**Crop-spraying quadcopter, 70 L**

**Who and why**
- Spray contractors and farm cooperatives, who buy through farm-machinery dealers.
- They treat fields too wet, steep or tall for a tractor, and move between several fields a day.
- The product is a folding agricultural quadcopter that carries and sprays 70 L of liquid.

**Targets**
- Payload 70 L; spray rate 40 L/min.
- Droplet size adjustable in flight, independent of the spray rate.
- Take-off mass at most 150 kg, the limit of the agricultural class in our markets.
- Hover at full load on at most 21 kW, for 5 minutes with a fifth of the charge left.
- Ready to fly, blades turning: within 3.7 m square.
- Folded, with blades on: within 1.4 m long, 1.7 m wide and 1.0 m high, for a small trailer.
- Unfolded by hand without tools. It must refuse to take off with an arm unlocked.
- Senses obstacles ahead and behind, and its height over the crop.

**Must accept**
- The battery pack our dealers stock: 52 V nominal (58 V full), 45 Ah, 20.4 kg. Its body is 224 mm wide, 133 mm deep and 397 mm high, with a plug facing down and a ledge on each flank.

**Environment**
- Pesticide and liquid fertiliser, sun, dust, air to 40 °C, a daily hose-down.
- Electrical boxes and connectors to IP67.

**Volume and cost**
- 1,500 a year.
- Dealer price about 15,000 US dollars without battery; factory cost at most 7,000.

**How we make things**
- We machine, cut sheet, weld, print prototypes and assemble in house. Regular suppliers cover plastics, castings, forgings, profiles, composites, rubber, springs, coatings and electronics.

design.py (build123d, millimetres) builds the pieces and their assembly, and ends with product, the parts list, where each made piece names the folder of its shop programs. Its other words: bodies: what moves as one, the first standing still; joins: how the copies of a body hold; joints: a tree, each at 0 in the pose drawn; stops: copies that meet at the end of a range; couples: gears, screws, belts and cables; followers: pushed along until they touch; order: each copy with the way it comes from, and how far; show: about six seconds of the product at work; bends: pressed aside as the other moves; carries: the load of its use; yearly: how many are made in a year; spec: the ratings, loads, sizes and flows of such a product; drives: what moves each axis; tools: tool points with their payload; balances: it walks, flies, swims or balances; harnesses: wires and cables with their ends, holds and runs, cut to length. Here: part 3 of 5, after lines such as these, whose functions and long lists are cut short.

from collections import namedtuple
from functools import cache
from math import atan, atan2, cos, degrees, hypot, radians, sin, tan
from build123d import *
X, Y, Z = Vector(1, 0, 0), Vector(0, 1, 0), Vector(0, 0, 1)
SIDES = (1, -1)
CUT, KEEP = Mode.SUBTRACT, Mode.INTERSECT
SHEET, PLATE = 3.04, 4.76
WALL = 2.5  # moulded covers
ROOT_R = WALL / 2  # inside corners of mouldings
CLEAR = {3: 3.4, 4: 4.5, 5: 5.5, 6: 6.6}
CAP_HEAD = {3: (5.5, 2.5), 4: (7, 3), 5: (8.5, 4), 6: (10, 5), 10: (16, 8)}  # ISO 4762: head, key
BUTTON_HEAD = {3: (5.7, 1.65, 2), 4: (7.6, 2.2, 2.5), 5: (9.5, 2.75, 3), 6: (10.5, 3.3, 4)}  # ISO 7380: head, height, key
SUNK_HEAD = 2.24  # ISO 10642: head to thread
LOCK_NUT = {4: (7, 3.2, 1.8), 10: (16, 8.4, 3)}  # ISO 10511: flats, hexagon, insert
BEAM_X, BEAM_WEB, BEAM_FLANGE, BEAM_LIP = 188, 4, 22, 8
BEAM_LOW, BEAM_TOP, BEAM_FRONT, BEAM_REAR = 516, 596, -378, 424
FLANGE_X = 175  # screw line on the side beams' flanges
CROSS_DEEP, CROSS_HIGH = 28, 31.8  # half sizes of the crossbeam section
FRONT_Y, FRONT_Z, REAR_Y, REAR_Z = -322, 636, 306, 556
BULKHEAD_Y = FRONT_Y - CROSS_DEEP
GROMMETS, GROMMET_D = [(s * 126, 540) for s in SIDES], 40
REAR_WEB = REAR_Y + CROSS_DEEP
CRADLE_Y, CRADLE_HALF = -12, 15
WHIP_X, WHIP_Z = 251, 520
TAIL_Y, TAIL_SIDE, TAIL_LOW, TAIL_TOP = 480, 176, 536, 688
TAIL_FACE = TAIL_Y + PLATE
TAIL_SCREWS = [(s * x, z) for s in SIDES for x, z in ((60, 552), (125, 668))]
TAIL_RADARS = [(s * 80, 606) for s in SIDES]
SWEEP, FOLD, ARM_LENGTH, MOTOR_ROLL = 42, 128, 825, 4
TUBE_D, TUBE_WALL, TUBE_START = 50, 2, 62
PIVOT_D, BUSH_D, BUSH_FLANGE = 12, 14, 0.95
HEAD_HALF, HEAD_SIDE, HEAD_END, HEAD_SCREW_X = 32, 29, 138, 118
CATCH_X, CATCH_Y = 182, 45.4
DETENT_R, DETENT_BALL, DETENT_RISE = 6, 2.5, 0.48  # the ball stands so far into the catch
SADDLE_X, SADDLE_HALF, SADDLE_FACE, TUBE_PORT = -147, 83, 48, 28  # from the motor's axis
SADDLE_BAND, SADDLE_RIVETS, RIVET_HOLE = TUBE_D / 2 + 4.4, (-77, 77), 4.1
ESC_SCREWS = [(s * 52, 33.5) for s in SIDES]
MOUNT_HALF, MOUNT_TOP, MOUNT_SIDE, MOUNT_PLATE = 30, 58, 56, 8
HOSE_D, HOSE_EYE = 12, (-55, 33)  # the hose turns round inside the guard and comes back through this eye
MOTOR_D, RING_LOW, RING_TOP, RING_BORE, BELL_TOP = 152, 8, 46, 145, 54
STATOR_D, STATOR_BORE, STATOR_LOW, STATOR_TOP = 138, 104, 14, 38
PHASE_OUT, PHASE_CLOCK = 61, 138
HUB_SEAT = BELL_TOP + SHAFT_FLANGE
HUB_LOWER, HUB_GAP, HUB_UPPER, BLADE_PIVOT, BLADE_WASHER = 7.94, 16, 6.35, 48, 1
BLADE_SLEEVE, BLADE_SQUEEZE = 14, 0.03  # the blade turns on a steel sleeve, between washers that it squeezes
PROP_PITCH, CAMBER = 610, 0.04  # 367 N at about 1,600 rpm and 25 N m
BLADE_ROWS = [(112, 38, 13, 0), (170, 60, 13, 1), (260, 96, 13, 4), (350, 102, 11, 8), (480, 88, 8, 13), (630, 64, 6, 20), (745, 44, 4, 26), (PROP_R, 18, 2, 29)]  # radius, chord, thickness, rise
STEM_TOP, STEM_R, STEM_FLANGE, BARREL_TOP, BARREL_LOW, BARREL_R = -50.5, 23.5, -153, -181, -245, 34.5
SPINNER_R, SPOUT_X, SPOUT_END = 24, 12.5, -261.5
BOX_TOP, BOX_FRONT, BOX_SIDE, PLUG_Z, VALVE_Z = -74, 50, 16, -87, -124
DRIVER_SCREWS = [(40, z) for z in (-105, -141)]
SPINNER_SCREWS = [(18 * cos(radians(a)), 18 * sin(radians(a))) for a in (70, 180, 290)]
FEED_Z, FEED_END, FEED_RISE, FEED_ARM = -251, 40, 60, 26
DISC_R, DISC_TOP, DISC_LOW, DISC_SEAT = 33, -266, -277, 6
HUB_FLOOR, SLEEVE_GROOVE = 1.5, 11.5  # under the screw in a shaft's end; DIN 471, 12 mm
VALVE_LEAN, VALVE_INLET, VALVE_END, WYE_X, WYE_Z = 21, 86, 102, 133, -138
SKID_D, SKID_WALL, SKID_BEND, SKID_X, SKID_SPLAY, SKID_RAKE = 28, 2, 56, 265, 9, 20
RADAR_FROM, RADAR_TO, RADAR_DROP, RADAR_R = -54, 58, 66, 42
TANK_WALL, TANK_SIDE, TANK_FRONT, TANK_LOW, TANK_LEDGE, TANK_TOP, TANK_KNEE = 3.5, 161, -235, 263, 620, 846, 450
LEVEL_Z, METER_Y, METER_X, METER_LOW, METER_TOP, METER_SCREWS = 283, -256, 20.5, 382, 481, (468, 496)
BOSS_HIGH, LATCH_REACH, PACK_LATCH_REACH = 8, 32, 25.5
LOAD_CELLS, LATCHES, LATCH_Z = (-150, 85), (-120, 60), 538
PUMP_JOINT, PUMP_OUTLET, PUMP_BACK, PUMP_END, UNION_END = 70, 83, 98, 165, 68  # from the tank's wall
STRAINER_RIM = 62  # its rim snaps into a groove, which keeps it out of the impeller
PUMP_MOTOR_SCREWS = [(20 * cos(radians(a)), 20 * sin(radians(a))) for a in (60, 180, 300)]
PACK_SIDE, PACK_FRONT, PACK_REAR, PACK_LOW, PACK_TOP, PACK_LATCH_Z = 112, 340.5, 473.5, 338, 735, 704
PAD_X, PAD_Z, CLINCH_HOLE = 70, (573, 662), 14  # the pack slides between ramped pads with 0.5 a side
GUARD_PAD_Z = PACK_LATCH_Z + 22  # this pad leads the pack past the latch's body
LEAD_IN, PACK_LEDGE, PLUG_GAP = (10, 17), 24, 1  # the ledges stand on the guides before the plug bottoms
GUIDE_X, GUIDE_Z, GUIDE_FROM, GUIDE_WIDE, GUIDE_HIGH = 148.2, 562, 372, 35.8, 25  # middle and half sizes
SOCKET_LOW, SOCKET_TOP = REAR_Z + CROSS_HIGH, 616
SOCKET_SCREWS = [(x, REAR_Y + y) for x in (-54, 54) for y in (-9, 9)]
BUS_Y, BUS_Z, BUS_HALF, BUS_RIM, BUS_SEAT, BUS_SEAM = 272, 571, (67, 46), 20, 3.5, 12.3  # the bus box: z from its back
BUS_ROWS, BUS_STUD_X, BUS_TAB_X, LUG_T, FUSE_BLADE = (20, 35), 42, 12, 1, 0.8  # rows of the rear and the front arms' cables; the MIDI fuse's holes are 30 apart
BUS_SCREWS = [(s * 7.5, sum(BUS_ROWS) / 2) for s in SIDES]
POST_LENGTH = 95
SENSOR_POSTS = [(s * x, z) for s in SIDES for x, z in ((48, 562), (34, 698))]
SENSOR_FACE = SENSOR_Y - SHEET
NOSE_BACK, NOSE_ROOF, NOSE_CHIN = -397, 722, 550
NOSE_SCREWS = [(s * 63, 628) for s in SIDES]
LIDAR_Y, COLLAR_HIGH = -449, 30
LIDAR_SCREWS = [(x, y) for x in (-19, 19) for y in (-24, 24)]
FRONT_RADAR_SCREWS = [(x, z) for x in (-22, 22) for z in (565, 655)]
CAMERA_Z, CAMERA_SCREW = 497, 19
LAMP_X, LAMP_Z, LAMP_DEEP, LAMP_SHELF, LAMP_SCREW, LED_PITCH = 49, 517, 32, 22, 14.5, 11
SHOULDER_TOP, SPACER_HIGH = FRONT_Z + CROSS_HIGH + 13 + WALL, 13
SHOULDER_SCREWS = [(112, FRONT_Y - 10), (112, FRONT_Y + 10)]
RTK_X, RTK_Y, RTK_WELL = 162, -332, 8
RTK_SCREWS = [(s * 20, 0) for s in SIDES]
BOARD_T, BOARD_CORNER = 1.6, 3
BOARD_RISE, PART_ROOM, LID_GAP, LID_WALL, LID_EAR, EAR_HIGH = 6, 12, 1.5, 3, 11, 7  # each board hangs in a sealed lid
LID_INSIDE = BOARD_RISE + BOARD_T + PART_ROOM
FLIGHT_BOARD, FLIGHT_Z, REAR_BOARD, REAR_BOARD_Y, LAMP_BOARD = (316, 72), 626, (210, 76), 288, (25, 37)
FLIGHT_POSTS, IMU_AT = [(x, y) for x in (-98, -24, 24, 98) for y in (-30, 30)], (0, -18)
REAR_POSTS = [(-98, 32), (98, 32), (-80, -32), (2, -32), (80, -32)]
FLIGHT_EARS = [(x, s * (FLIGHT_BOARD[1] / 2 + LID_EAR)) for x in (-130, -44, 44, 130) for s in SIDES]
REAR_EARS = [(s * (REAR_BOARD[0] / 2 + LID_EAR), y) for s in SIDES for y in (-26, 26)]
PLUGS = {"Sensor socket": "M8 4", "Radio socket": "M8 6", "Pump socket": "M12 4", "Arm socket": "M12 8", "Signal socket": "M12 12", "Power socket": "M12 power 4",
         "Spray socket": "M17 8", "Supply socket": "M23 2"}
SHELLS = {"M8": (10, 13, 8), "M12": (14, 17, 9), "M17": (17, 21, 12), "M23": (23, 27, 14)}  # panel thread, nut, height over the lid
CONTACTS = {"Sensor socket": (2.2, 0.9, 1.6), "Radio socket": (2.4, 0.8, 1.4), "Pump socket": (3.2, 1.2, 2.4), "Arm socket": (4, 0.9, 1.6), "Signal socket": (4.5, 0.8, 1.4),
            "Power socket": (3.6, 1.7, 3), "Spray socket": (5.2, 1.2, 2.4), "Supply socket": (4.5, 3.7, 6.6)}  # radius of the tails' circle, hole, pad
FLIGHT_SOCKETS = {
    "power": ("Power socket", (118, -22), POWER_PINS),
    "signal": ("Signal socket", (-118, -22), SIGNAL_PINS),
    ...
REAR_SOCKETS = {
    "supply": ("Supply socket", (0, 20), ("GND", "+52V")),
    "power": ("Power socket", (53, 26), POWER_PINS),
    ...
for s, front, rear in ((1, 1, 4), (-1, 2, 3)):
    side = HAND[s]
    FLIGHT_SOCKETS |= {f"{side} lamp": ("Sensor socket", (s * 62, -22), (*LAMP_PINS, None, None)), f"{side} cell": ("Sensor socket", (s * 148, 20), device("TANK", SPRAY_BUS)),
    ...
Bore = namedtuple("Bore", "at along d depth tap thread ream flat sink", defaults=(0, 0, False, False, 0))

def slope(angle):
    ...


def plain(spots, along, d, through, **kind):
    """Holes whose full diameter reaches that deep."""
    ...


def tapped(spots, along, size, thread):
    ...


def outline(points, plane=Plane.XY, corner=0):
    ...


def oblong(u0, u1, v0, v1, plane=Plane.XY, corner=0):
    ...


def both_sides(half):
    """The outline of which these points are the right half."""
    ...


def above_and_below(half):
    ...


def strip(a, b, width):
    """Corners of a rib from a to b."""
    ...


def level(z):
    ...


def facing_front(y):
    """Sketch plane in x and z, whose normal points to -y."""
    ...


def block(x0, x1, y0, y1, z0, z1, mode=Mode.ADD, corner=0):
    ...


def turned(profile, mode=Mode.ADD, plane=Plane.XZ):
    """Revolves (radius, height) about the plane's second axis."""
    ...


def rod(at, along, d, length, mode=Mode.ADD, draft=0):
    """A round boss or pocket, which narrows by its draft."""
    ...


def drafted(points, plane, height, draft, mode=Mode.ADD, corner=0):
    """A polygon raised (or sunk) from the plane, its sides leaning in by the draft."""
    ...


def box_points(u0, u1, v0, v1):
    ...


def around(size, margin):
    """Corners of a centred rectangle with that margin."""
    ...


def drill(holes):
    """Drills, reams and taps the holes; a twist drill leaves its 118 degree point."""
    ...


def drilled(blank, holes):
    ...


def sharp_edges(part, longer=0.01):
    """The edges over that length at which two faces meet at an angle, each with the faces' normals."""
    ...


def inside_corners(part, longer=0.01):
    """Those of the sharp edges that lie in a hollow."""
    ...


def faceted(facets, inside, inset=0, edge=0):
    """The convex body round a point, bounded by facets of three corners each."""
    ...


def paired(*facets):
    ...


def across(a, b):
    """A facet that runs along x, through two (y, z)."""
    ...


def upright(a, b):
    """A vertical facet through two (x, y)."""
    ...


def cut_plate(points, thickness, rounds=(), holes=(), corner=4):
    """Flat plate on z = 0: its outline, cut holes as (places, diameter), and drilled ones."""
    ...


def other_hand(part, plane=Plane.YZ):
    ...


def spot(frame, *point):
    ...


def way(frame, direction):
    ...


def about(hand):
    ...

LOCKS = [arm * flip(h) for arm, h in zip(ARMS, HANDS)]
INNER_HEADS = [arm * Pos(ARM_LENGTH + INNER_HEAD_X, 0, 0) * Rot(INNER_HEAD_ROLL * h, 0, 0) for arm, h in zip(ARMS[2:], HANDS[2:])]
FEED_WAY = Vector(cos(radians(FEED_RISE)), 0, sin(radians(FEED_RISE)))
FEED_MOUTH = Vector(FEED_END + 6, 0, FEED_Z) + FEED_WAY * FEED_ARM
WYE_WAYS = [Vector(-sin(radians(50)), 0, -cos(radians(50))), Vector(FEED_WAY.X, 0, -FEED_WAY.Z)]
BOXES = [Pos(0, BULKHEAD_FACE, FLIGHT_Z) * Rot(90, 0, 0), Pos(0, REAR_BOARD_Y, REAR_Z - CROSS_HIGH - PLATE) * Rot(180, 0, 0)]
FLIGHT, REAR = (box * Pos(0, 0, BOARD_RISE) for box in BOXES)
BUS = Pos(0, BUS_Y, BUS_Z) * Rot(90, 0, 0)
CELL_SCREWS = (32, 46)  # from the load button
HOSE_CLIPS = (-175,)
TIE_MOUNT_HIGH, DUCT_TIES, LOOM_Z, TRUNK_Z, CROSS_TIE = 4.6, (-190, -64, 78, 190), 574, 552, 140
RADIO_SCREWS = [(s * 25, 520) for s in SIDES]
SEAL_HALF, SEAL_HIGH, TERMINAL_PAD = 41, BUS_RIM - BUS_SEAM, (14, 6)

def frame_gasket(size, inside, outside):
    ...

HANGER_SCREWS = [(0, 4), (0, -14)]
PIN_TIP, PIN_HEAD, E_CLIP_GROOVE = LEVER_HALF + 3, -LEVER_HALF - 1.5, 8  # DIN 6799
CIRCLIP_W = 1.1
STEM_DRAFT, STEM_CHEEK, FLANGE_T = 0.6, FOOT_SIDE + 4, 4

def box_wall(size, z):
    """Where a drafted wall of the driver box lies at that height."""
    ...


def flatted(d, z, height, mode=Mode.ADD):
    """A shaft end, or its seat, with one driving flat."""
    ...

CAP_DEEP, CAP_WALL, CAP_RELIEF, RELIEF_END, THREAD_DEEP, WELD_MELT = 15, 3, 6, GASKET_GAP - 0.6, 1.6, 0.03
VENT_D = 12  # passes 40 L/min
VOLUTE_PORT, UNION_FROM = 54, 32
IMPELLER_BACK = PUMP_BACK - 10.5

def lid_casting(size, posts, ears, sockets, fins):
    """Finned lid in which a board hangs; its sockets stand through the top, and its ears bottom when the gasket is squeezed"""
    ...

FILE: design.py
def shell_of(socket_piece):
    return SHELLS[PLUGS[socket_piece].split()[0]]


FLIGHT_LID = (FLIGHT_BOARD, FLIGHT_POSTS, FLIGHT_EARS, FLIGHT_SOCKETS, (range(-88, 41, 8), (-8, 34)))
REAR_LID = (REAR_BOARD, REAR_POSTS, REAR_EARS, REAR_SOCKETS, (range(-72, 73, 8), (-36, -16)))
FLIGHT_LID_HOLES, REAR_LID_HOLES = (tapped([(*p, LID_INSIDE - PART_ROOM) for p in posts], Z, 3, 7) for posts in (FLIGHT_POSTS, REAR_POSTS))


def make_flight_cover():
    return drilled(lid_casting(*FLIGHT_LID), FLIGHT_LID_HOLES)


def make_rear_cover():
    return drilled(lid_casting(*REAR_LID), REAR_LID_HOLES)


def make_flight_gasket():
    return frame_gasket(FLIGHT_BOARD, 0, 2 * LID_GAP + LID_WALL)


def make_rear_gasket():
    return frame_gasket(REAR_BOARD, 0, 2 * LID_GAP + LID_WALL)


SENSOR_PLATE_HOLES = [
    *tapped([(*p, SHEET) for p in NOSE_SCREWS], -Z, 3, SHEET + 2),
    *tapped([(s * LAMP_X, LAMP_Z + t * LAMP_SCREW, SHEET) for s in SIDES for t in SIDES], -Z, 3, SHEET + 1),
]
CAMERA_SCREWS = [(s * CAMERA_SCREW, CAMERA_Z) for s in SIDES]
FRONT_RADAR_LEAD = (0, 600)


def make_sensor_plate():
    shape = both_sides([(30, 478), (30, 496), (63, 496), (63, 540), (58, 556), (78, 646), (42, 708)])
    leads = [FRONT_RADAR_LEAD, (0, CAMERA_Z), *((s * LAMP_X, LAMP_Z) for s in SIDES)]
    return cut_plate(shape, SHEET, [([*SENSOR_POSTS, *FRONT_RADAR_SCREWS, *CAMERA_SCREWS], CLEAR[4]), (leads, 16)], SENSOR_PLATE_HOLES)


def nose_facets(proud):
    """The nose's hull; the brow is the same hull with face and cheeks set forward."""
    face_top, face_low, corner = (44, -521 - proud, 680), (44, -503 - proud, NOSE_CHIN), (94, -455, 647)
    flank = (97, NOSE_BACK, 647)
    return [
        across(face_top[1:], face_low[1:]), across((-501, NOSE_ROOF), (-530, 695)), across((0, NOSE_ROOF), (1, NOSE_ROOF)),
        across((0, NOSE_CHIN - 15), (1, NOSE_CHIN - 15)), across((NOSE_BACK + 15, 0), (NOSE_BACK + 15, 1)),
        *paired([face_top, face_low, (94, -462 - proud, 647)], [(67, -478, NOSE_CHIN), corner, flank], [corner, flank, (51, -490, NOSE_ROOF)]),
    ]


def nose_hull(proud, inset):
    return faceted(nose_facets(proud), (0, -450, 640), inset, 6)


def cut_under_brow(inset):
    drafted(both_sides([(110, 500), (110, 604 + 1.7 * inset), (47 + inset / 2, 686 + inset)]), facing_front(-440), 110, -2.5, CUT)


BROW_PROUD, BROW_STEP = 8, 0.6


def nose_skin():
    with BuildPart() as skin:
        block(-100, 100, -540, -380, NOSE_CHIN - 5, 740)
        cut_under_brow(0)
        add(nose_hull(0, BROW_STEP))
        fillet(inside_corners(skin.part).filter_by(lambda e: e.center().Z > NOSE_CHIN), ROOT_R)
        add(nose_hull(BROW_PROUD, 0), mode=KEEP)
    return skin.part


NOSE_HOLES = [*plain([(x, LIDAR_Y + y, NOSE_ROOF) for x, y in LIDAR_SCREWS], -Z, CLEAR[4], 5), *plain([(0, LIDAR_Y + 22, NOSE_ROOF)], -Z, 18, 5, flat=True)]


def nose_moulding():
    """Faceted cowl with a brow, the radar's window, and a vent well in each cheek that hides a screw."""
    with BuildPart() as creases:
        for shape in (box_points(-39, 39, 530, 677), *(strip((s * 66, 603), (s * 78, 622), 3) for s in SIDES)):
            drafted(shape, facing_front(-460), 70, -1)
        add(nose_hull(0, 1.4), mode=CUT)
    with BuildPart() as room:
        add(nose_hull(BROW_PROUD, WALL))
        cut_under_brow(WALL)
        fillet(list(sharp_edges(room.part)), ROOT_R)
        add(nose_hull(0, WALL + BROW_STEP))
        for x, z in NOSE_SCREWS:
            drafted(box_points(x - 6.4, x + 6.4, z - 8, z + 28), facing_front(SENSOR_FACE), 70, -1.8, CUT, 6)
    with BuildPart() as nose:
        add(nose_skin())
        add([room.part, creases.part], mode=CUT)
        block(-120, 120, -560, NOSE_BACK, NOSE_CHIN, 740, KEEP)
        drafted(box_points(-34, 34, 530, 671), facing_front(-490), 50, -2, CUT)
        for x, z in NOSE_SCREWS:
            drafted(box_points(x - 4.2, x + 4.2, z - 5.8, z + 25.8), facing_front(SENSOR_FACE - WALL), 75, -1.8, CUT, 3.8)
            fillet(inside_corners(nose.part).filter_by(lambda e: all(abs(v.X - x) < 9 and abs(v.Z - z - 10) < 21 for v in e.vertices())), ROOT_R)  # the well's floor and root
            rod((x, SENSOR_FACE, z), -Y, CLEAR[3], WALL, CUT)
            extrude(oblong(x - 2, x + 2, z + 8, z + 23, facing_front(SENSOR_FACE), 1.5), WALL, mode=CUT)
    return nose.part


def make_nose():
    return drilled(nose_moulding(), NOSE_HOLES)


COLLAR_HOLES = plain([(0, 22, COLLAR_HIGH)], -Z, 18, WALL + 1, flat=True)


def collar_moulding():
    with BuildPart() as collar:
        turned([(50, 0), (47.5, COLLAR_HIGH), (0, COLLAR_HIGH), (0, COLLAR_HIGH - WALL), (45.2, COLLAR_HIGH - WALL), (50 - WALL, 0)])
        for p in LIDAR_SCREWS:
            rod((*p, 0), Z, 9, COLLAR_HIGH - 1, draft=-0.6)
            rod((*p, 0), Z, 5.1, COLLAR_HIGH, CUT, 0.6)
        fillet(inside_corners(collar.part), ROOT_R)
    return collar.part


def make_lidar_collar():
    return drilled(collar_moulding(), COLLAR_HOLES)


SHOULDER_FACETS = [
    upright((0, -440), (1, -440)), upright((172, -440), (197, -423)), upright((197, -423), (229, -394)), upright((100, -440), (99, -400)),
    across((-440, 640), (-432, 652)), across((-432, 652), (-364, SHOULDER_TOP)), across((0, SHOULDER_TOP), (1, SHOULDER_TOP)),
    [(197, -423, 647), (229, -394, 643), (196, -364, SHOULDER_TOP)], across((0, 500), (1, 500)), upright((0, -280), (1, -280)),
]
SHOULDER_DENT = [[(205, -420, 597), (230, -396, 597), (205, -400, 594)], [(205, -420, 597), (201, -424, 528), (207, -400, 597)], [(205, -401, 597), (226, -397.5, 597), (201, -419, 530)]]
SHOULDER_HOLES = [
    *plain([(*p, SHOULDER_TOP) for p in SHOULDER_SCREWS], -Z, CLEAR[4], 4),
    *plain([(RTK_X + x, RTK_Y + y, SHOULDER_TOP) for x, y in RTK_SCREWS], -Z, CLEAR[3], 4),
    *plain([(RTK_X, RTK_Y, SHOULDER_TOP)], -Z, 16, 4, flat=True),
]


def shoulder_body(inset):
    with BuildPart() as body:
        add(faceted(SHOULDER_FACETS, (150, -380, 600), inset))
        add(faceted(SHOULDER_DENT, (212, -412, 585), -inset), mode=CUT)
    return body.part


def shoulder_moulding():
    """Faceted cover over one wing of the flight board, open below and toward the hinge."""
    with BuildPart() as shoulder:
        add(shoulder_body(0))
        add(shoulder_body(WALL), mode=CUT)
        fillet(inside_corners(shoulder.part), ROOT_R)
        extrude(outline([(80, 550), (113, 550), (172, 520), (200, 520), (229, 596), (229, 700), (80, 700)], facing_front(-296)), 160, mode=KEEP)
        extrude(outline([(192.5, -280), (192.5, -391), (260, -391), (260, -280)], level(490)), 220, mode=CUT)
        block(80, 110, -405, -280, 490, 640, CUT)
        extrude(outline([(-405, 630), (-405, 658), (-364, SHOULDER_TOP - 6), (-280, SHOULDER_TOP - 6), (-280, 630)], Plane.YZ.offset(80)), 30, mode=CUT)
    return shoulder.part


@cache
def make_shoulder_right():
    return drilled(shoulder_moulding(), SHOULDER_HOLES)


def make_shoulder_left():
    return other_hand(make_shoulder_right())


LENS_T = 2


def make_lamp_housing():
    with BuildPart() as housing:
        drafted(box_points(-16.5, 16.5, -22.5, 22.5), level(LAMP_DEEP), -LAMP_DEEP, 1.5, corner=7)
        drafted(box_points(-14, 14, -20, 20), level(LAMP_DEEP), WALL - LAMP_DEEP, 1.5, CUT, 4.5)
        drafted(box_points(-15.2, 15.2, -21.2, 21.2), level(LAMP_DEEP), -LENS_T, 3, CUT, 5.7)
        for s in SIDES:
            drafted(box_points(-3.6, 3.6, s * (LAMP_SCREW - 3.5), s * 20.5), level(LAMP_SHELF), 1 - LAMP_SHELF, -1.5)
            rod((0, s * LAMP_SCREW, 0), Z, 4.4, LAMP_SHELF, CUT, 1.2)
        rod((0, 0, 0), Z, 12, WALL, CUT, 3)
    return housing.part


def make_lamp_lens():
    return cut_plate(box_points(-15, 15, -21, 21), LENS_T, corner=5.5)


def tails(entry):
    """Where a socket's contacts meet the board; pin 2 is the lowest."""
    piece, (x, y), nets = entry
    angles = [radians(360 * (k - 1) / len(nets) - 90) for k in range(len(nets))]
    return [(x + CONTACTS[piece][0] * cos(a), y + CONTACTS[piece][0] * sin(a)) for a in angles]


def bare_board(size, posts, sockets=()):
    heavy = [(tails(entry), CONTACTS[entry[0]][1]) for entry in sockets if CONTACTS[entry[0]][1] > 1.5]
    return cut_plate(around(size, 0), BOARD_T, [(posts, 3.2), *heavy], corner=BOARD_CORNER)


LAMP_POSTS = [(0, s * LAMP_SCREW) for s in SIDES]


def make_lamp_board():
    return bare_board(LAMP_BOARD, LAMP_POSTS)


def make_flight_board():
    return bare_board(FLIGHT_BOARD, FLIGHT_POSTS, FLIGHT_SOCKETS.values())


def make_rear_board():
    return bare_board(REAR_BOARD, REAR_POSTS, REAR_SOCKETS.values())


# ================================================================ standard parts
def hexagon(flats, z, height, mode=Mode.ADD):
    with BuildSketch(level(z)) as section:
        RegularPolygon(flats / 2, 6, major_radius=False)
    extrude(section.sketch, height, mode=mode)


@cache
def make_screw(name):
    """ISO4762, ISO7380, ISO10642, ISO4026 or a tapping screw, by its name; the shank points to -z."""
    kind, size = name.split()
    d, length = map(float, size.lstrip("M").split("x"))
    r = d / 2
    with BuildPart() as screw:
        if kind == "TAPPING":
            turned([(0, -length), (0.35, -length), (r, 0.8 * d - length), (r, 0), (0.95 * d, 0), (0.95 * d, 0.48 * d), (0.64 * d, 0.83 * d), (0, 0.83 * d)])
            block(-r, r, -0.4, 0.4, 0.35 * d, d, CUT)
            block(-0.4, 0.4, -r, r, 0.35 * d, d, CUT)
        elif kind == "ISO4026":
            turned([(0, -length), (r - 0.45, -length), (r, 0.45 - length), (r, 0), (0, 0)])
            hexagon(r, 0, -d, CUT)
        elif kind == "ISO10642":
            turned([(0, -length), (r - 1, -length), (r, 1 - length), (r, r - SUNK_HEAD * r), (SUNK_HEAD * r, 0), (0, 0)])
            hexagon(0.6 * d, 0, -0.44 * d, CUT)
        else:
            head, high, key = BUTTON_HEAD[d] if kind == "ISO7380" else (CAP_HEAD[d][0], d, CAP_HEAD[d][1])
            crown = [(head / 2, 0.15 * high), (0.42 * head, 0.55 * high), (0.62 * key, high)] if kind == "ISO7380" else [(head / 2, 0.9 * high), (0.45 * head, high)]
            turned([(0, -length), (r - 0.45, -length), (r, 0.45 - length), (r, 0), (head / 2, 0), *crown, (0, high)])
            hexagon(key, 0.45 * high, high, CUT)
    return screw.part


@cache
def make_lock_nut(d):
    flats, high, insert = LOCK_NUT[d]
    with BuildPart() as nut:
        hexagon(flats, 0, high)
        rod((0, 0, high), Z, 0.94 * flats, insert, draft=18)
        rod((0, 0, 0), Z, d, high + insert, CUT)
    return nut.part


LINK_NUT, CLINCH_HIGH, CLINCH_SHANK = 18, 7.5, 3


def make_link_nut():
    """DIN 6334 M6."""
    with BuildPart() as nut:
        hexagon(10, 0, LINK_NUT)
        rod((0, 0, 0), Z, 6, LINK_NUT, CUT)
    return nut.part


def make_clinch_nut():
    with BuildPart() as nut:
        turned([(5, -CLINCH_SHANK), (CLINCH_HOLE / 2 + 0.02, -CLINCH_SHANK), (CLINCH_HOLE / 2 + 0.02, 0), (8.7, 0), (8.7, CLINCH_HIGH), (5, CLINCH_HIGH)])
    return nut.part


def make_battery_pad():
    with BuildPart() as pad:
        drafted(box_points(-15, 15, -12, 12), Plane.XY, 6, 55)
    return pad.part


def make_vent_valve():
    """Duckbill that lets air in and keeps the liquid back; it buttons into the cap."""
    r = VENT_D / 2
    with BuildPart() as vent:
        turned([(4, 2), (9, 2), (10, 0), (r, 0), (r, -CAP_WALL), (r + 1, -CAP_WALL), (4.8, -12), (4, -12)])
    return vent.part


SOCKET_PANEL, PANEL_NUT = PART_ROOM + WALL, 3


def make_socket(piece):
    """Soldered to its board; an O-ring in its shoulder seals against the lid."""
    d, flats, proud = shell_of(piece)
    with BuildPart() as body:
        rod((0, 0, 0), Z, flats, PART_ROOM)
        rod(Z * PART_ROOM, Z, d, WALL + proud)
        turned(box_points(d / 2 - 2.5, d / 2 - 1, SOCKET_PANEL, SOCKET_PANEL + proud), CUT)
    return body.part


def make_panel_nut(shell):
    d, flats, _ = SHELLS[shell]
    with BuildPart() as nut:
        hexagon(flats, 0, PANEL_NUT)
        rod((0, 0, 0), Z, d, PANEL_NUT, CUT)
    return nut.part


def make_supply_fuse():
    """MIDI fuse, from its first hole along x."""
    pitch = BUS_STUD_X - BUS_TAB_X
    with BuildPart() as fuse:
        block(-5.5, pitch + 5.5, -6, 6, 0, FUSE_BLADE, corner=2)
        block(7.5, pitch - 7.5, -6, 6, -2, 6)
        for x in (0, pitch):
            rod(X * x, Z, 5.4, FUSE_BLADE, CUT)
    return fuse.part


def make_imu():
    with BuildPart() as imu:
        block(-12, 12, -11, 11, 0, 10, corner=2)
    return imu.part


def make_sensor_post():
    with BuildPart() as post:
        hexagon(10, 0, POST_LENGTH)
        rod((0, 0, 0), Z, 4, 14, CUT)
        rod((0, 0, POST_LENGTH), -Z, 4, 14, CUT)
    return post.part


def make_pin(d, length):
    with BuildPart() as pin:
        rod((0, 0, 0), Z, d, length)
        chamfer(pin.edges().filter_by(GeomType.CIRCLE), 0.08 * d)
    return pin.part


def make_insert(d, length):
    with BuildPart() as insert:
        turned(box_points(d / 2, d / 2 + 0.5, -length, 0))
    return insert.part

def make_rivet():
    """Blind rivet 4 x 10, as set."""
    grip = SADDLE_BAND - TUBE_D / 2 + TUBE_WALL + 0.1
    with BuildPart() as rivet:
        turned([(0, -9), (2, -9), (2.9, -8), (2.9, -grip - 0.1), (2, -grip), (2, 0), (4, 0), (4, 0.5), (2, 1.5), (1, 1.5), (1, 0), (0, 0)])
    return rivet.part


def make_pivot_bush():
    with BuildPart() as bush:
        turned([(6.01, -BUSH_FLANGE), (10, -BUSH_FLANGE), (10, 0), (BUSH_D / 2, 0), (BUSH_D / 2, 6), (6.01, 6)])
    return bush.part


def make_circlip(groove, width=CIRCLIP_W):
    r = groove / 2
    with BuildPart() as clip:
        with BuildSketch():
            with Locations((-0.5, 0)):
                Circle(r + 1.9)
            add(oblong(r - 1.1, r + 3.3, -3.8, 3.8, corner=1.5))
            Circle(r, mode=CUT)
            add(oblong(0, r + 6, -0.7, 0.7), mode=CUT)
        extrude(amount=width - 0.1)
    return clip.part


def make_e_clip():
    with BuildPart() as clip:
        with BuildSketch():
            Circle(8)
            Circle(E_CLIP_GROOVE / 2, mode=CUT)
            add(oblong(0, 9, -3.4, 3.4), mode=CUT)
        extrude(amount=1)
    return clip.part


def make_tie_mount():
    with BuildPart() as mount:
        block(-9.5, 9.5, -9.5, 9.5, 0, 1.6, corner=2)
        block(-5, 5, -3, 3, 1.6, TIE_MOUNT_HIGH)
        block(-2.6, 2.6, -3, 3, 1.6, 3.3, CUT)
    return mount.part


def make_o_ring():
    with BuildPart() as ring:
        Torus(31, 1)
    return ring.part


def make_grommet():
    r = GROMMET_D / 2
    with BuildPart() as grommet:
        turned([(r - 3, -3), (r + 3, -3), (r + 4, 0), (r, 0), (r, SHEET), (r + 4, SHEET), (r + 3, SHEET + 3), (r - 3, SHEET + 3), (r - 4, SHEET / 2)])
    return grommet.part


LINK_LENGTH = 70


def make_lock_link():
    """DIN 444 eye bolt M6, along x."""
    with BuildPart() as link:
        Cylinder(7, 7)
        rod((4, 0, 0), X, 6, LINK_LENGTH - 4)
        Cylinder(3.03, 8, mode=CUT)
    return link.part


def make_latch(reach):
    """Index plunger M10 with its pin out."""
    with BuildPart() as latch:
        turned([(0, -reach), (2.4, -reach), (3, 0.6 - reach), (3, 8 - reach), (5, 8 - reach), (5, 0), (3.5, 0), (3.5, 7), (9, 9), (9, 13), (7, 15), (0, 15)])
        hexagon(13, 0, 4)
    return latch.part


BARB_BORE, CLIP_REACH, CLIP_T = 7.8, 14, 1.2


def make_hose_clip():
    """P-clip: the screw on the origin, the hose along y."""
    with BuildPart() as clip:
        with BuildSketch(Plane.XZ):
            add(oblong(-5, CLIP_REACH, 0, 2 * CLIP_T))
            with Locations((CLIP_REACH, HOSE_D / 2 + CLIP_T + 0.05)):
                Circle(HOSE_D / 2 + CLIP_T)
                Circle(HOSE_D / 2, mode=CUT)
        extrude(amount=5, both=True)
        rod((0, 0, 0), Z, 4.4, 3, CUT)
    return clip.part


# ================================================================ bought units
def make_arm_tube():
    """Rolled carbon tube, supplied drilled; a quarter turn suits it to the other hand."""
    port = ARM_LENGTH + SADDLE_X
    with BuildPart() as tube:
        rod((TUBE_START, 0, 0), X, TUBE_D, ARM_LENGTH + MOUNT_HALF - TUBE_START)
        rod((0, 0, 0), X, TUBE_D - 2 * TUBE_WALL, 900, CUT)
        for along in (Y, -Z):
            rod((port, 0, 0), along, TUBE_PORT, 30, CUT)
        for along in (Y, Z):
            rod(X * HEAD_SCREW_X - along * 30, along, 4.2, 60, CUT)
        for roll in (MOTOR_ROLL, 90 - MOTOR_ROLL):
            side, up = (way(Rot(roll, 0, 0), along) for along in (Y, Z))
            rod(X * ARM_LENGTH - side * 30, side, RIVET_HOLE, 60, CUT)
            for x in SADDLE_RIVETS:
                rod(X * (port + x) - up * 30, up, RIVET_HOLE, 60, CUT)
    return tube.part


def make_stator():
    with BuildPart() as stator:
        with BuildSketch(level(STATOR_LOW)):
            Circle(STATOR_D / 2)
            Circle(STATOR_BORE / 2 + 0.03, mode=CUT)
            with PolarLocations(STATOR_D / 2, 36):
                Rectangle(4, 2.4, mode=CUT)
        extrude(amount=STATOR_TOP - STATOR_LOW)
        with BuildSketch(level(STATOR_LOW - 3)):
            with PolarLocations(61.5, 36, 5):
                Rectangle(10, 9)
        extrude(amount=STATOR_TOP - STATOR_LOW + 6)
        for s in SIDES:
            extrude(oblong(PHASE_OUT - 4.5, PHASE_OUT + 4.5, -13, 13, Plane(Rot(0, 0, s * PHASE_CLOCK)), 3), STATOR_LOW - 2)  # lead-outs for either hand
    return stator.part


def make_magnet_ring():
    with BuildPart() as ring:
        turned(box_points(RING_BORE / 2 + 0.02, MOTOR_D / 2, RING_LOW, RING_TOP))
        with BuildSketch(level(STATOR_LOW)):
            with PolarLocations(STATOR_D / 2 + 2.3, 42):
                Rectangle(3.2, 8.6)
        extrude(amount=STATOR_TOP - STATOR_LOW)
    return ring.part


BLADE_ROOT = HUB_GAP - 2 * (BLADE_WASHER - BLADE_SQUEEZE)


def aerofoil(radius, chord, thick, rise, angle):
    arch = CAMBER * chord * (radius > BLADE_ROWS[0][0])
    shape = [(-0.6, 0.03), (-0.3, 0.35), (0.05, 0.6), (0.3, 0.42), (0.4, 0), (0.3, -0.32), (0.05, -0.4), (-0.3, -0.22), (-0.6, -0.07)]
    with BuildSketch(Plane(Pos(radius - BLADE_PIVOT, 0, rise) * Plane.YZ.location * Rot(0, 0, angle))) as section:
        with BuildLine():
            skin = Spline(*[(u * chord, v * thick + arch * (0.5 - (2 * u + 0.2) ** 2)) for u, v in shape])
            Line(skin @ 1, skin @ 0)
        make_face()
    return section.sketch


@cache
def make_blade_ccw():
    """Twisted to a constant pitch outside its flat root."""
    rows = [aerofoil(r, c, t, rise, min(degrees(atan(PROP_PITCH / (radians(360) * r))), (r - 104) / 5)) for r, c, t, rise in BLADE_ROWS]
    with BuildPart() as blade:
        loft([aerofoil(BLADE_PIVOT + 22, 30, 10, 0, 0), *rows])
        extrude(oblong(-19, 50, -19, 19, corner=18), BLADE_ROOT / 2, both=True)
        rod((0, 0, -10), Z, BLADE_SLEEVE + 0.05, 20, CUT)
    return blade.part


def make_blade_cw():
    return other_hand(make_blade_ccw(), Plane.XZ)


ESC_HALF, ESC_OUT, PHASE_Y, PHASE_PITCH = 80, 90, 60, 9
ESC_THREADS = [Bore(Vector(x, SADDLE_FACE, s * z), Y, 3, 8, flat=True) for x, z in ESC_SCREWS for s in SIDES]


def make_speed_controller():
    def section(grow, x):
        return outline(above_and_below([(ESC_OUT - 4 + grow, 30 + grow / 2), (ESC_OUT - 8 + grow / 2, 34 + grow), (SADDLE_FACE + 1, 34 + grow)]), Plane.YZ.offset(x))
    with BuildPart() as controller:
        extrude(section(0, 2 - ESC_HALF), 2 * ESC_HALF - 2)
        block(4 - ESC_HALF, ESC_HALF - 2, SADDLE_FACE, SADDLE_FACE + 9, -37.5, 37.5)
        for x in (*range(-74, -50, 7), *range(-16, 64, 7)):
            extrude(section(4, x), 3)
        extrude(section(8, -51), 31)
        extrude(section(2, ESC_HALF - 12), 12)
        for z in (-PHASE_PITCH, 0, PHASE_PITCH):
            rod((ESC_HALF, PHASE_Y, z), X, 8.4, 3)
        drill(ESC_THREADS)
    return controller.part


def make_position_lamp():
    with BuildPart() as lamp:
        extrude(oblong(ESC_OUT - 20, ESC_OUT - 3, -21, 21, Plane.YZ.offset(2 - ESC_HALF), 4), -9)
    return lamp.part


SPINNER_TOP = BARREL_LOW + 78
SPINNER_THREADS = [Bore(Vector(*p, BARREL_LOW), Z, 3, 8, flat=True) for p in SPINNER_SCREWS]


def make_atomizer_motor():
    with BuildPart() as motor:
        turned([(6.05, BARREL_LOW), (SPINNER_R, BARREL_LOW), (SPINNER_R, SPINNER_TOP), (0, SPINNER_TOP), (0, BARREL_LOW + 60), (2.55, BARREL_LOW + 60),
                (2.55, BARREL_LOW + 24.05), (6.05, BARREL_LOW + 24.05), (6.05, BARREL_LOW + 18.05), (16.05, BARREL_LOW + 18.05), (16.05, BARREL_LOW + 11.95), (6.05, BARREL_LOW + 11.95)])
        drill(SPINNER_THREADS)
    return motor.part


DISC_THREADS = [Bore(Z * (DISC_LOW + HUB_FLOOR), Z, 3, 8, flat=True)]


def make_atomizer_shaft():
    with BuildPart() as shaft:
        rod((0, 0, DISC_LOW + DISC_SEAT), Z, 5, BARREL_LOW + 53 - DISC_LOW)
        rod((0, 0, BARREL_LOW + 18.1), Z, 12, 5.9)
        flatted(5, DISC_LOW + HUB_FLOOR, DISC_SEAT - HUB_FLOOR)
        drill(DISC_THREADS)
    return shaft.part


def make_atomizer_sleeve():
    with BuildPart() as sleeve:
        rod((0, 0, DISC_TOP + 3), Z, 12, BARREL_LOW + 9 - DISC_TOP)
        rod((0, 0, BARREL_LOW + 12), Z, 32, 6)
        flatted(12, DISC_TOP - 4.9, 7.9)
        turned(box_points(SLEEVE_GROOVE / 2, 7, DISC_TOP - 3 - CIRCLIP_W, DISC_TOP - 3), CUT)
        rod((0, 0, DISC_LOW), Z, 5.1, 60, CUT)
    return sleeve.part


DRIVER_BACK, DRIVER_FACE = 29.5, box_wall(BOX_FRONT - WALL - 0.35, VALVE_Z)
DRIVER_THREADS = [*(Bore(Vector(x, box_wall(BOX_SIDE - 2.8, z), z), -Y, 3, 8, flat=True) for x, z in DRIVER_SCREWS), Bore(Vector(DRIVER_FACE + 0.2, 0, VALVE_Z), -X, 12, 9, flat=True)]


def make_atomizer_driver():
    with BuildPart() as driver:
        drafted(box_points(DRIVER_BACK, BOX_FRONT - WALL - 0.35, 2.85 - BOX_SIDE, BOX_SIDE - 2.85), level(STEM_FLANGE), BOX_TOP - STEM_FLANGE - 3, STEM_DRAFT)
        fillet(driver.edges().filter_by(lambda e: e.center().Z > STEM_FLANGE + 1), 1.5)
        block(28, 33, 3 - BOX_SIDE, BOX_SIDE - 3, BARREL_TOP + 0.2, STEM_FLANGE)  # closes the neck
        drill(DRIVER_THREADS)
        rod((BOX_FRONT, 0, PLUG_Z), -X, 12, 12, CUT)
    return driver.part


PLUG_END = BOX_FRONT + 27


def make_atomizer_plug():
    with BuildPart() as plug:
        turned([(0, BOX_FRONT - 12), (6, BOX_FRONT - 12), (6, BOX_FRONT), (10, BOX_FRONT), (10, BOX_FRONT + 12), (7, BOX_FRONT + 15), (6, PLUG_END), (0, PLUG_END)], plane=Plane((0, 0, PLUG_Z), Y, -Z))
    return plug.part


VALVE_BARB = 26


def make_valve():
    """Screws into the outer atomizer's driver; its inlet points to +z."""
    face = box_wall(BOX_FRONT, VALVE_Z - 9)
    with BuildPart() as valve:
        turned([(0, 40), (6, 40), (6, face), (9, face), (9, 52), (15, 52), (15, 72), (17, 72), (17, 77), (11, 78), (11, 94), (8, 95), (8, VALVE_END), (0, VALVE_END)], plane=Plane((0, 0, 0), Y, -Z))
        rod((VALVE_INLET, 0, 0), Z, 14, VALVE_BARB)
        rod((VALVE_INLET, 0, 0), Z, BARB_BORE, VALVE_BARB, CUT)
        rod((VALVE_END, 0, 0), -X, 10, 22, CUT)
    return valve.part


WYE_ARM = 20


def make_wye():
    with BuildPart() as wye:
        rod((VALVE_END - 10, 0, VALVE_Z), X, 10, 12)
        rod((VALVE_END, 0, VALVE_Z), X, 14, WYE_X - VALVE_END)
        rod((WYE_X, 0, VALVE_Z + 13), -Z, 16, VALVE_Z + 19 - WYE_Z)
        for along in WYE_WAYS:
            rod((WYE_X, 0, WYE_Z), along, 13, WYE_ARM)
        rod((VALVE_END - 10, 0, VALVE_Z), X, 8, WYE_X - VALVE_END + 10, CUT)
        rod((WYE_X, 0, VALVE_Z + 5), -Z, 9, VALVE_Z + 8 - WYE_Z, CUT)
        for along in WYE_WAYS:
            rod((WYE_X, 0, WYE_Z), along, 7, WYE_ARM, CUT)
    return wye.part


def make_feed_elbow():
    knee = Vector(FEED_END + 6, 0, FEED_Z)
    with BuildPart() as elbow:
        rod((FEED_END - 8, 0, FEED_Z), X, 8, 8)
        rod((FEED_END, 0, FEED_Z), X, 12, 12)
        rod(knee, FEED_WAY, 10, FEED_ARM)
        rod((FEED_END - 8, 0, FEED_Z), X, 6.5, 17, CUT)
        rod(knee, FEED_WAY, 7, FEED_ARM, CUT)
    return elbow.part


CHECK_LENGTH = 52


def make_check_valve():
    with BuildPart() as valve:
        turned([(5, -6), (6.5, -6), (6.5, 11), (9.5, 11), (9.5, 39), (6.5, 39), (6.5, CHECK_LENGTH), (3.5, CHECK_LENGTH), (3.5, 0), (5, 0)])
    return valve.part


PUMP_MOTOR_THREADS = [Bore(Vector(*p, PUMP_BACK), Z, 3, 8, flat=True) for p in PUMP_MOTOR_SCREWS]


def make_pump_motor():
    with BuildPart() as motor:
        turned([(3.05, PUMP_BACK), (30, PUMP_BACK), (30, PUMP_END - 14), (32, PUMP_END - 13), (32, PUMP_END - 2), (30, PUMP_END), (0, PUMP_END), (0, PUMP_END - 11.95),
                (18.05, PUMP_END - 11.95), (18.05, PUMP_BACK + 11.95), (3.05, PUMP_BACK + 11.95)])
        for a in range(45, 360, 90):
            rod((32 * cos(radians(a)), 32 * sin(radians(a)), PUMP_END - 12), Z, 7, 9)
        drill(PUMP_MOTOR_THREADS)
    return motor.part


PUMP_ROTOR_THREADS = [Bore(Z * (IMPELLER_BACK - DISC_SEAT), Z, 3, 8, flat=True)]


def make_pump_rotor():
    with BuildPart() as rotor:
        rod((0, 0, IMPELLER_BACK), Z, 6, 25)
        rod((0, 0, PUMP_BACK + 12), Z, 36, PUMP_END - PUMP_BACK - 24)
        flatted(6, IMPELLER_BACK, -DISC_SEAT)
        drill(PUMP_ROTOR_THREADS)
    return rotor.part


def make_union():
    with BuildPart() as union:
        turned([(7, UNION_FROM), (7, VOLUTE_PORT), (12.5, VOLUTE_PORT), (12.5, UNION_END - 2), (10, UNION_END), (BARB_BORE / 2, UNION_END), (4.5, UNION_FROM)])
        for a in range(0, 360, 45):
            rod((12.2 * cos(radians(a)), 12.2 * sin(radians(a)), VOLUTE_PORT + 1), Z, 3, 12)
    return union.part


def make_strainer():
    with BuildPart() as strainer:
        turned([(14.12, STRAINER_RIM), (14.1, STRAINER_RIM - 1), (13.83, STRAINER_RIM - 2), (13.76, 56), (3, 14), (2.6, 14), (13.1, 56), (13.2, STRAINER_RIM)])
        for z, d in ((24, 4), (33, 6), (45, 8)):
            for along in (X, Y):
                rod(Z * z - along * 20, along, d, 40, CUT)
    return strainer.part


def make_filler_basket():
    with BuildPart() as basket:
        turned([(0, -110), (46, -110), (55, 0), (64, 0), (64, 2), (54, 2), (45, -109), (0, -109)])
        for a in range(0, 180, 30):
            extrude(oblong(-60, 60, -9, 9, Plane(Rot(0, 0, a)).offset(-102)), 90, mode=CUT)
    return basket.part


METER_BACK = TANK_FRONT - BOSS_HIGH


def make_flow_meter():
    with BuildPart() as meter:
        extrude(oblong(-25, 25, 403, 446, facing_front(METER_BACK - 1), 4), 29)
        block(-6.5, 6.5, METER_BACK - 3, METER_BACK, 440, METER_SCREWS[1] + 7)
        for s in SIDES:
            rod((s * METER_X, METER_Y, METER_LOW), Z, 24, METER_TOP - METER_LOW)
            for z in (405, 437):
                rod((s * METER_X, METER_Y, z), Z, 29, 7)
                for size, high in ((8, 15), (5.5, 17)):  # screwed clamps
                    rod((s * (METER_X + 10), METER_Y, z + 3.5), -Y, size, high)
            rod((s * METER_X, METER_Y, METER_LOW), Z, BARB_BORE, METER_TOP - METER_LOW, CUT)
        for z in METER_SCREWS:
            rod((0, METER_BACK, z), -Y, 3.8, 3, CUT)
    return meter.part


def make_level_sensor():
    with BuildPart() as sensor:
        block(-27, 27, -7, 7, BOSS_HIGH, BOSS_HIGH + 3, corner=3)
        rod((0, 0, 0.3), Z, 20, 20)
        for s in SIDES:
            rod((s * 20, 0, 0), Z, 3.8, 20, CUT)
    return sensor.part


def make_load_cell():
    high = TANK_LEDGE - BEAM_TOP
    with BuildPart() as cell:
        extrude(outline([(24, 0), (54, 0), (54, 12), (24, 12), (20, 18), (-8, 18), (-8, 3), (24, 3)], Plane.YZ), 7, both=True)
        block(-7, 7, -8, 16, 18, high)
        rod((-8, 10, 10.5), X, 10, 16, CUT)
        for y in CELL_SCREWS:
            rod((0, y, 0), Z, CLEAR[5], 12, CUT)
    return cell.part


BLADE_CONTACTS = [(x, 323) for x in (-30, -18, -6, 6, 18, 30)]


def make_battery():
    """Air-cooled pack with corner feet and a grille below; it stands on its two ledges, its head plugs down onto the socket, and a ramp pushes the latch pin back."""
    with BuildPart() as pack:
        block(-PACK_SIDE, PACK_SIDE, PACK_FRONT, PACK_REAR, PACK_LOW + 6, PACK_TOP, corner=6)
        block(-45, 45, 312, PACK_FRONT, SOCKET_TOP + PLUG_GAP, 690)
        extrude(outline(both_sides([(80, PACK_TOP), (62, PACK_TOP + 48)]), facing_front(420)), 24)
        extrude(outline(both_sides([(62, PACK_TOP), (52, PACK_TOP + 32)]), facing_front(420)), 24, mode=CUT)
        for s in SIDES:
            for y in (PACK_FRONT, PACK_REAR - 30):
                block(s * (PACK_SIDE - 34), s * PACK_SIDE, y, y + 30, PACK_LOW, PACK_LOW + 32, corner=1)
            for y in (PACK_FRONT + 22 + 24 * k for k in range(4)):
                block(s * (PACK_SIDE - 3), s * PACK_SIDE, y, y + 14, PACK_LOW + 34, PACK_TOP - 40, CUT)
            ledge = [(s * (PACK_SIDE + x), GUIDE_Z + GUIDE_HIGH + z) for x, z in ((-4, 0), (PACK_LEDGE, 0), (PACK_LEDGE, 8), (-4, 40))]
            extrude(outline(ledge, facing_front(PACK_REAR - 10)), PACK_REAR - 10 - GUIDE_FROM)
        for x in (-72, -44, -15, 15, 44, 72):
            block(x - 2, x + 2, PACK_FRONT, PACK_FRONT + 5, PACK_LOW + 30, 600, CUT)
        with BuildSketch(level(PACK_LOW + 6)):
            with Locations((0, (PACK_FRONT + PACK_REAR) / 2)), GridLocations(13, 19, 12, 6):
                Rectangle(8, 14)
        extrude(amount=5, mode=CUT)
        for x, y in BLADE_CONTACTS:
            block(x - 1.6, x + 1.6, y - 7.5, y + 7.5, SOCKET_TOP, SOCKET_TOP + 21, CUT)
            for s in SIDES:
                block(x + s, x + 2 * s, y - 5, y + 5, SOCKET_TOP + 6, SOCKET_TOP + 16)  # sprung contacts
        rod((0, PACK_REAR, PACK_LATCH_Z + 0.5), -Y, 8, 8, CUT)
        extrude(outline([(PACK_REAR - 8, PACK_LOW + 6), (PACK_REAR, PACK_LOW + 6), (PACK_REAR, PACK_LOW + 46)], Plane.YZ), 15, both=True, mode=CUT)
    return pack.part


SOCKET_THREADS = [Bore(spot(BUS * about(s), *p, BUS_SEAT), Y, 5, 8.5, flat=True) for s in SIDES for p in BUS_SCREWS]


def make_battery_socket():
    """Its nose reaches down in front of the crossbeam, and seals against the bus box round both terminals"""
    with BuildPart() as socket:
        block(-46, 46, REAR_Y - CROSS_DEEP, REAR_WEB, SOCKET_LOW, SOCKET_TOP)
        block(-62, 62, REAR_Y - 18, REAR_Y + 18, SOCKET_LOW, SOCKET_LOW + 5, corner=4)
        block(-32, 32, BUS_Y, REAR_Y - CROSS_DEEP, BUS_Z - 40, SOCKET_TOP)
        for z in (BUS_Z + s * BUS_SCREWS[0][1] for s in SIDES):
            block(-TERMINAL_PAD[0], TERMINAL_PAD[0], BUS_Y - BUS_SEAT, BUS_Y, z - TERMINAL_PAD[1], z + TERMINAL_PAD[1])
        for x, y in BLADE_CONTACTS:
            block(x - 1, x + 1, y - 6.5, y + 6.5, SOCKET_TOP, SOCKET_TOP + 18)
        for p in SOCKET_SCREWS:
            rod((*p, SOCKET_LOW), Z, CLEAR[4], 5, CUT)
        drill(SOCKET_THREADS)
    return socket.part


LIDAR_THREADS = [Bore(Vector(*p, 0), Z, 4, 10, flat=True) for p in LIDAR_SCREWS]


def make_lidar():
    with BuildPart() as lidar:
        turned([(0, 0), (47, 0), (47, 9), (42, 17), (41, 112), (0, 112)])
        fillet(lidar.edges().sort_by(Axis.Z)[-1], 38)
        drill(LIDAR_THREADS)
    return lidar.part


FRONT_RADAR_THREADS = [Bore(Vector(x, SENSOR_FACE, z), -Y, 4, 9, flat=True) for x, z in FRONT_RADAR_SCREWS]


def make_front_radar():
    with BuildPart() as radar:
        extrude(outline([(SENSOR_FACE, 546), (SENSOR_FACE, 670), (-521, 670), (-504, 542)], Plane.YZ), 33.5, both=True)
        fillet(radar.edges(), 2)
        drill(FRONT_RADAR_THREADS)
    return radar.part


CAMERA_THREADS = [Bore(Vector(s * CAMERA_SCREW, 0, 0), Z, 4, 9, flat=True) for s in SIDES]


def make_camera():
    with BuildPart() as camera:
        drafted(box_points(-30, 30, -20, 26), Plane.XY, 22, 10, corner=7)
        turned([(0, 22), (13, 22), (12, 30), (8, 30), (7, 27), (0, 29)])
        drill(CAMERA_THREADS)
    return camera.part


RTK_THREADS = [Bore(Vector(*p, 0), Z, 3, 8, flat=True) for p in RTK_SCREWS]


def make_rtk_antenna():
    with BuildPart() as antenna:
        turned([(0, 0), (30, 0), (29.5, 20), (25, 25), (23.5, 52), (0, 52)])
        fillet(antenna.edges().sort_by(Axis.Z)[-1], 4)
        rod((0, 0, 0), Z, 16, RTK_WELL, CUT)  # its cable leaves here
        drill(RTK_THREADS)
    return antenna.part


TERRAIN_THREADS = [Bore(Vector(*p, x), Z * s, 5, 10, flat=True) for x, s in ((RADAR_FROM, 1), (RADAR_TO, -1)) for p in HANGER_SCREWS]


def make_terrain_radar():
    with BuildPart() as radar:
        turned([(0, RADAR_FROM), (RADAR_R + 5, RADAR_FROM), (RADAR_R + 5, RADAR_FROM + 5), (RADAR_R + 3.5, RADAR_FROM + 6), (RADAR_R + 3.5, RADAR_FROM + 22), (RADAR_R, RADAR_FROM + 26),
                (RADAR_R, RADAR_TO - 4), (RADAR_R - 4, RADAR_TO), (0, RADAR_TO)])
        rod((0, 27, RADAR_FROM), -Z, 11, 26)
        drill(TERRAIN_THREADS)
    return radar.part


def make_tail_radar():
    with BuildPart() as radar:
        block(-28, 28, -25, 25, 0, 20, corner=5)
        block(-8, 8, -37, 37, 0, 4, corner=4)
        for s in SIDES:
            rod((0, s * 31, 0), Z, CLEAR[4], 4, CUT)
    return radar.part


RADIO_THREADS = [Bore(Vector(x, BULKHEAD_Y, z), Y, 4, 9, flat=True) for x, z in RADIO_SCREWS]


def make_radio():
    with BuildPart() as radio:
        block(-36, 36, BULKHEAD_Y, BULKHEAD_Y + 24, 512, 562)
        for x in range(-30, 31, 10):
            block(x - 1, x + 1, BULKHEAD_Y + 24, BULKHEAD_Y + 30, 514, 560)
        drill(RADIO_THREADS)
    return radio.part


WHIP_THREADS = [Bore(Vector(0, CRADLE_HALF, 0), Y, 4, 7, flat=True)]


def make_whip_antenna():
    with BuildPart() as whip:
        turned([(0, -7.2), (9, -7.2), (9, -26), (4.6, -29), (3.4, -140), (0, -142)])
        block(-7, 7, 0, CRADLE_HALF + 7, -13, -7.2)
        block(-7, 7, CRADLE_HALF, CRADLE_HALF + 7, -8, 5)
        drill(WHIP_THREADS)
    return whip.part


SWITCH_BARREL = 8


def make_arm_switch():
    """Sits in the arm's sleeve, 2 mm under a magnet on the lever: it closes only when the lever is past centre"""
    with BuildPart() as switch:
        turned([(0, -SWITCH_BARREL), (2.05, -SWITCH_BARREL), (2.05, 0), (4, 0), (4, 4), (0, 4)])
    return switch.part


def make_detent_body():
    with BuildPart() as body:
        rod((0, 0, 0), -Z, 4, 9)
        rod((0, 0, 0), -Z, DETENT_BALL + 0.06, DETENT_BALL + 0.02, CUT)
    return body.part


def make_detent_ball():
    with BuildPart() as ball:
        with Locations(Z * (DETENT_RISE - DETENT_BALL / 2)):
            Sphere(DETENT_BALL / 2)
    return ball.part


def make_catch_screw():
    """Shoulder screw 5 x 4, M4, on the end of its shoulder."""
    with BuildPart() as screw:
        turned([(0, -7), (2, -7), (2, 0), (2.5, 0), (2.5, 4), (4.5, 4), (4.5, 7.5), (0, 7.5)])
        hexagon(2.5, 5.5, 2, CUT)
    return screw.part


# ================================================================ where each copy stands
HOME = Location()


def pointing(at, along):
    """A frame whose z points along that way."""
    return Plane(Vector(at), z_dir=along).location


def each(frames, *places):
    return [frame * place for frame in frames for place in places]


def heads(spots, out, frames=(HOME,)):
    """Screws or nuts that bear on these points and come from that side, in each of the frames."""
    return each(frames, *(pointing(p, out) for p in spots))


def upright_plate(y):
    return facing_front(y).location


def on_face(spots, y):
    return [(x, y, z) for x, z in spots]


def on_flanks(x, spots):
    return [place for s in SIDES for place in heads([(s * x, *p) for p in spots], X * s)]


CATCHES = each(LOCKS, Pos(CATCH_X, CATCH_Y, 0) * Rot(-90, 0, 0))
WHIPS = [Pos(s * WHIP_X, CRADLE_Y, WHIP_Z) for s in SIDES]
RTKS = [Pos(s * RTK_X, RTK_Y, SHOULDER_TOP) for s in SIDES]
COLLAR = Pos(0, LIDAR_Y, NOSE_ROOF)
BARS = [BUS * about(s) * Pos(0, 0, BUS_SEAT) for s in SIDES]
SOCKETS = {(board, name): (piece, frame * Pos(*at, BOARD_T)) for board, frame, table in (("flight", FLIGHT, FLIGHT_SOCKETS), ("rear", REAR, REAR_SOCKETS)) for name, (piece, at, _) in table.items()}
CHECKS = each(INNER_HEADS, pointing(FEED_MOUTH, FEED_WAY))
TAILS = [Pos(x, TAIL_FACE, z) * Rot(-90, 0, 0) for x, z in TAIL_RADARS]
CLIPS = [Pos(s * FLANGE_X, y, BEAM_LOW) * about(s) * Rot(180, 0, 0) for s in SIDES for y in HOSE_CLIPS]
SPACERS = [(s * x, y, FRONT_Z + CROSS_HIGH) for s in SIDES for x, y in SHOULDER_SCREWS]
HUB_TOP = HUB_SEAT + HUB_LOWER + HUB_GAP + HUB_UPPER
SKID_HINGE = Pos(0, 0, SKID_D / 2 + SKID_X / slope(SKID_SPLAY))  # where the planes of the two skids meet

AT = {
    "Front crossbeam": [Pos(0, FRONT_Y, FRONT_Z) * about(-1)],
    "Rear crossbeam": [Pos(0, REAR_Y, REAR_Z)],
    "Corner plate": [Plane.YZ.offset(x).location for x in (BEAM_X, -BEAM_X - PLATE)],
    "Bulkhead": [upright_plate(BULKHEAD_Y)],
    "Board plate": [BOXES[1] * Pos(0, 0, -PLATE)],
    "Tail plate": [upright_plate(TAIL_FACE)],
    "Tail cover": [Pos(0, TAIL_FACE, 0) * about(-1) * upright_plate(0)],
    "Tail spacer": heads(on_face(TAIL_SCREWS, TAIL_FACE), Y),
    "Tail radar": TAILS,
    "Battery guide": [Pos(s * GUIDE_X, 0, GUIDE_Z) * Rot(0, 90 - 90 * s, 0) for s in SIDES],
    "Battery latch": heads([(0, TAIL_FACE + CLINCH_HIGH, PACK_LATCH_Z)], Y),
    "Clinch nut": [*(pointing((s * (BEAM_X - BEAM_WEB), y, LATCH_Z), X * -s) for s in SIDES for y in LATCHES), pointing((0, TAIL_FACE, PACK_LATCH_Z), Y)],
    "Battery pad": [Plane((s * PAD_X, y, z), X, Y * out).location for s in SIDES for y, z, out in zip((REAR_WEB, TAIL_Y), PAD_Z, SIDES)] + [Plane((0, TAIL_Y, GUARD_PAD_Z), X, -Y).location],
    "Bus box": [BUS],
    "Bus bar": BARS,
    "Supply fuse": [BARS[0] * Pos(BUS_TAB_X, 0, PLATE)],
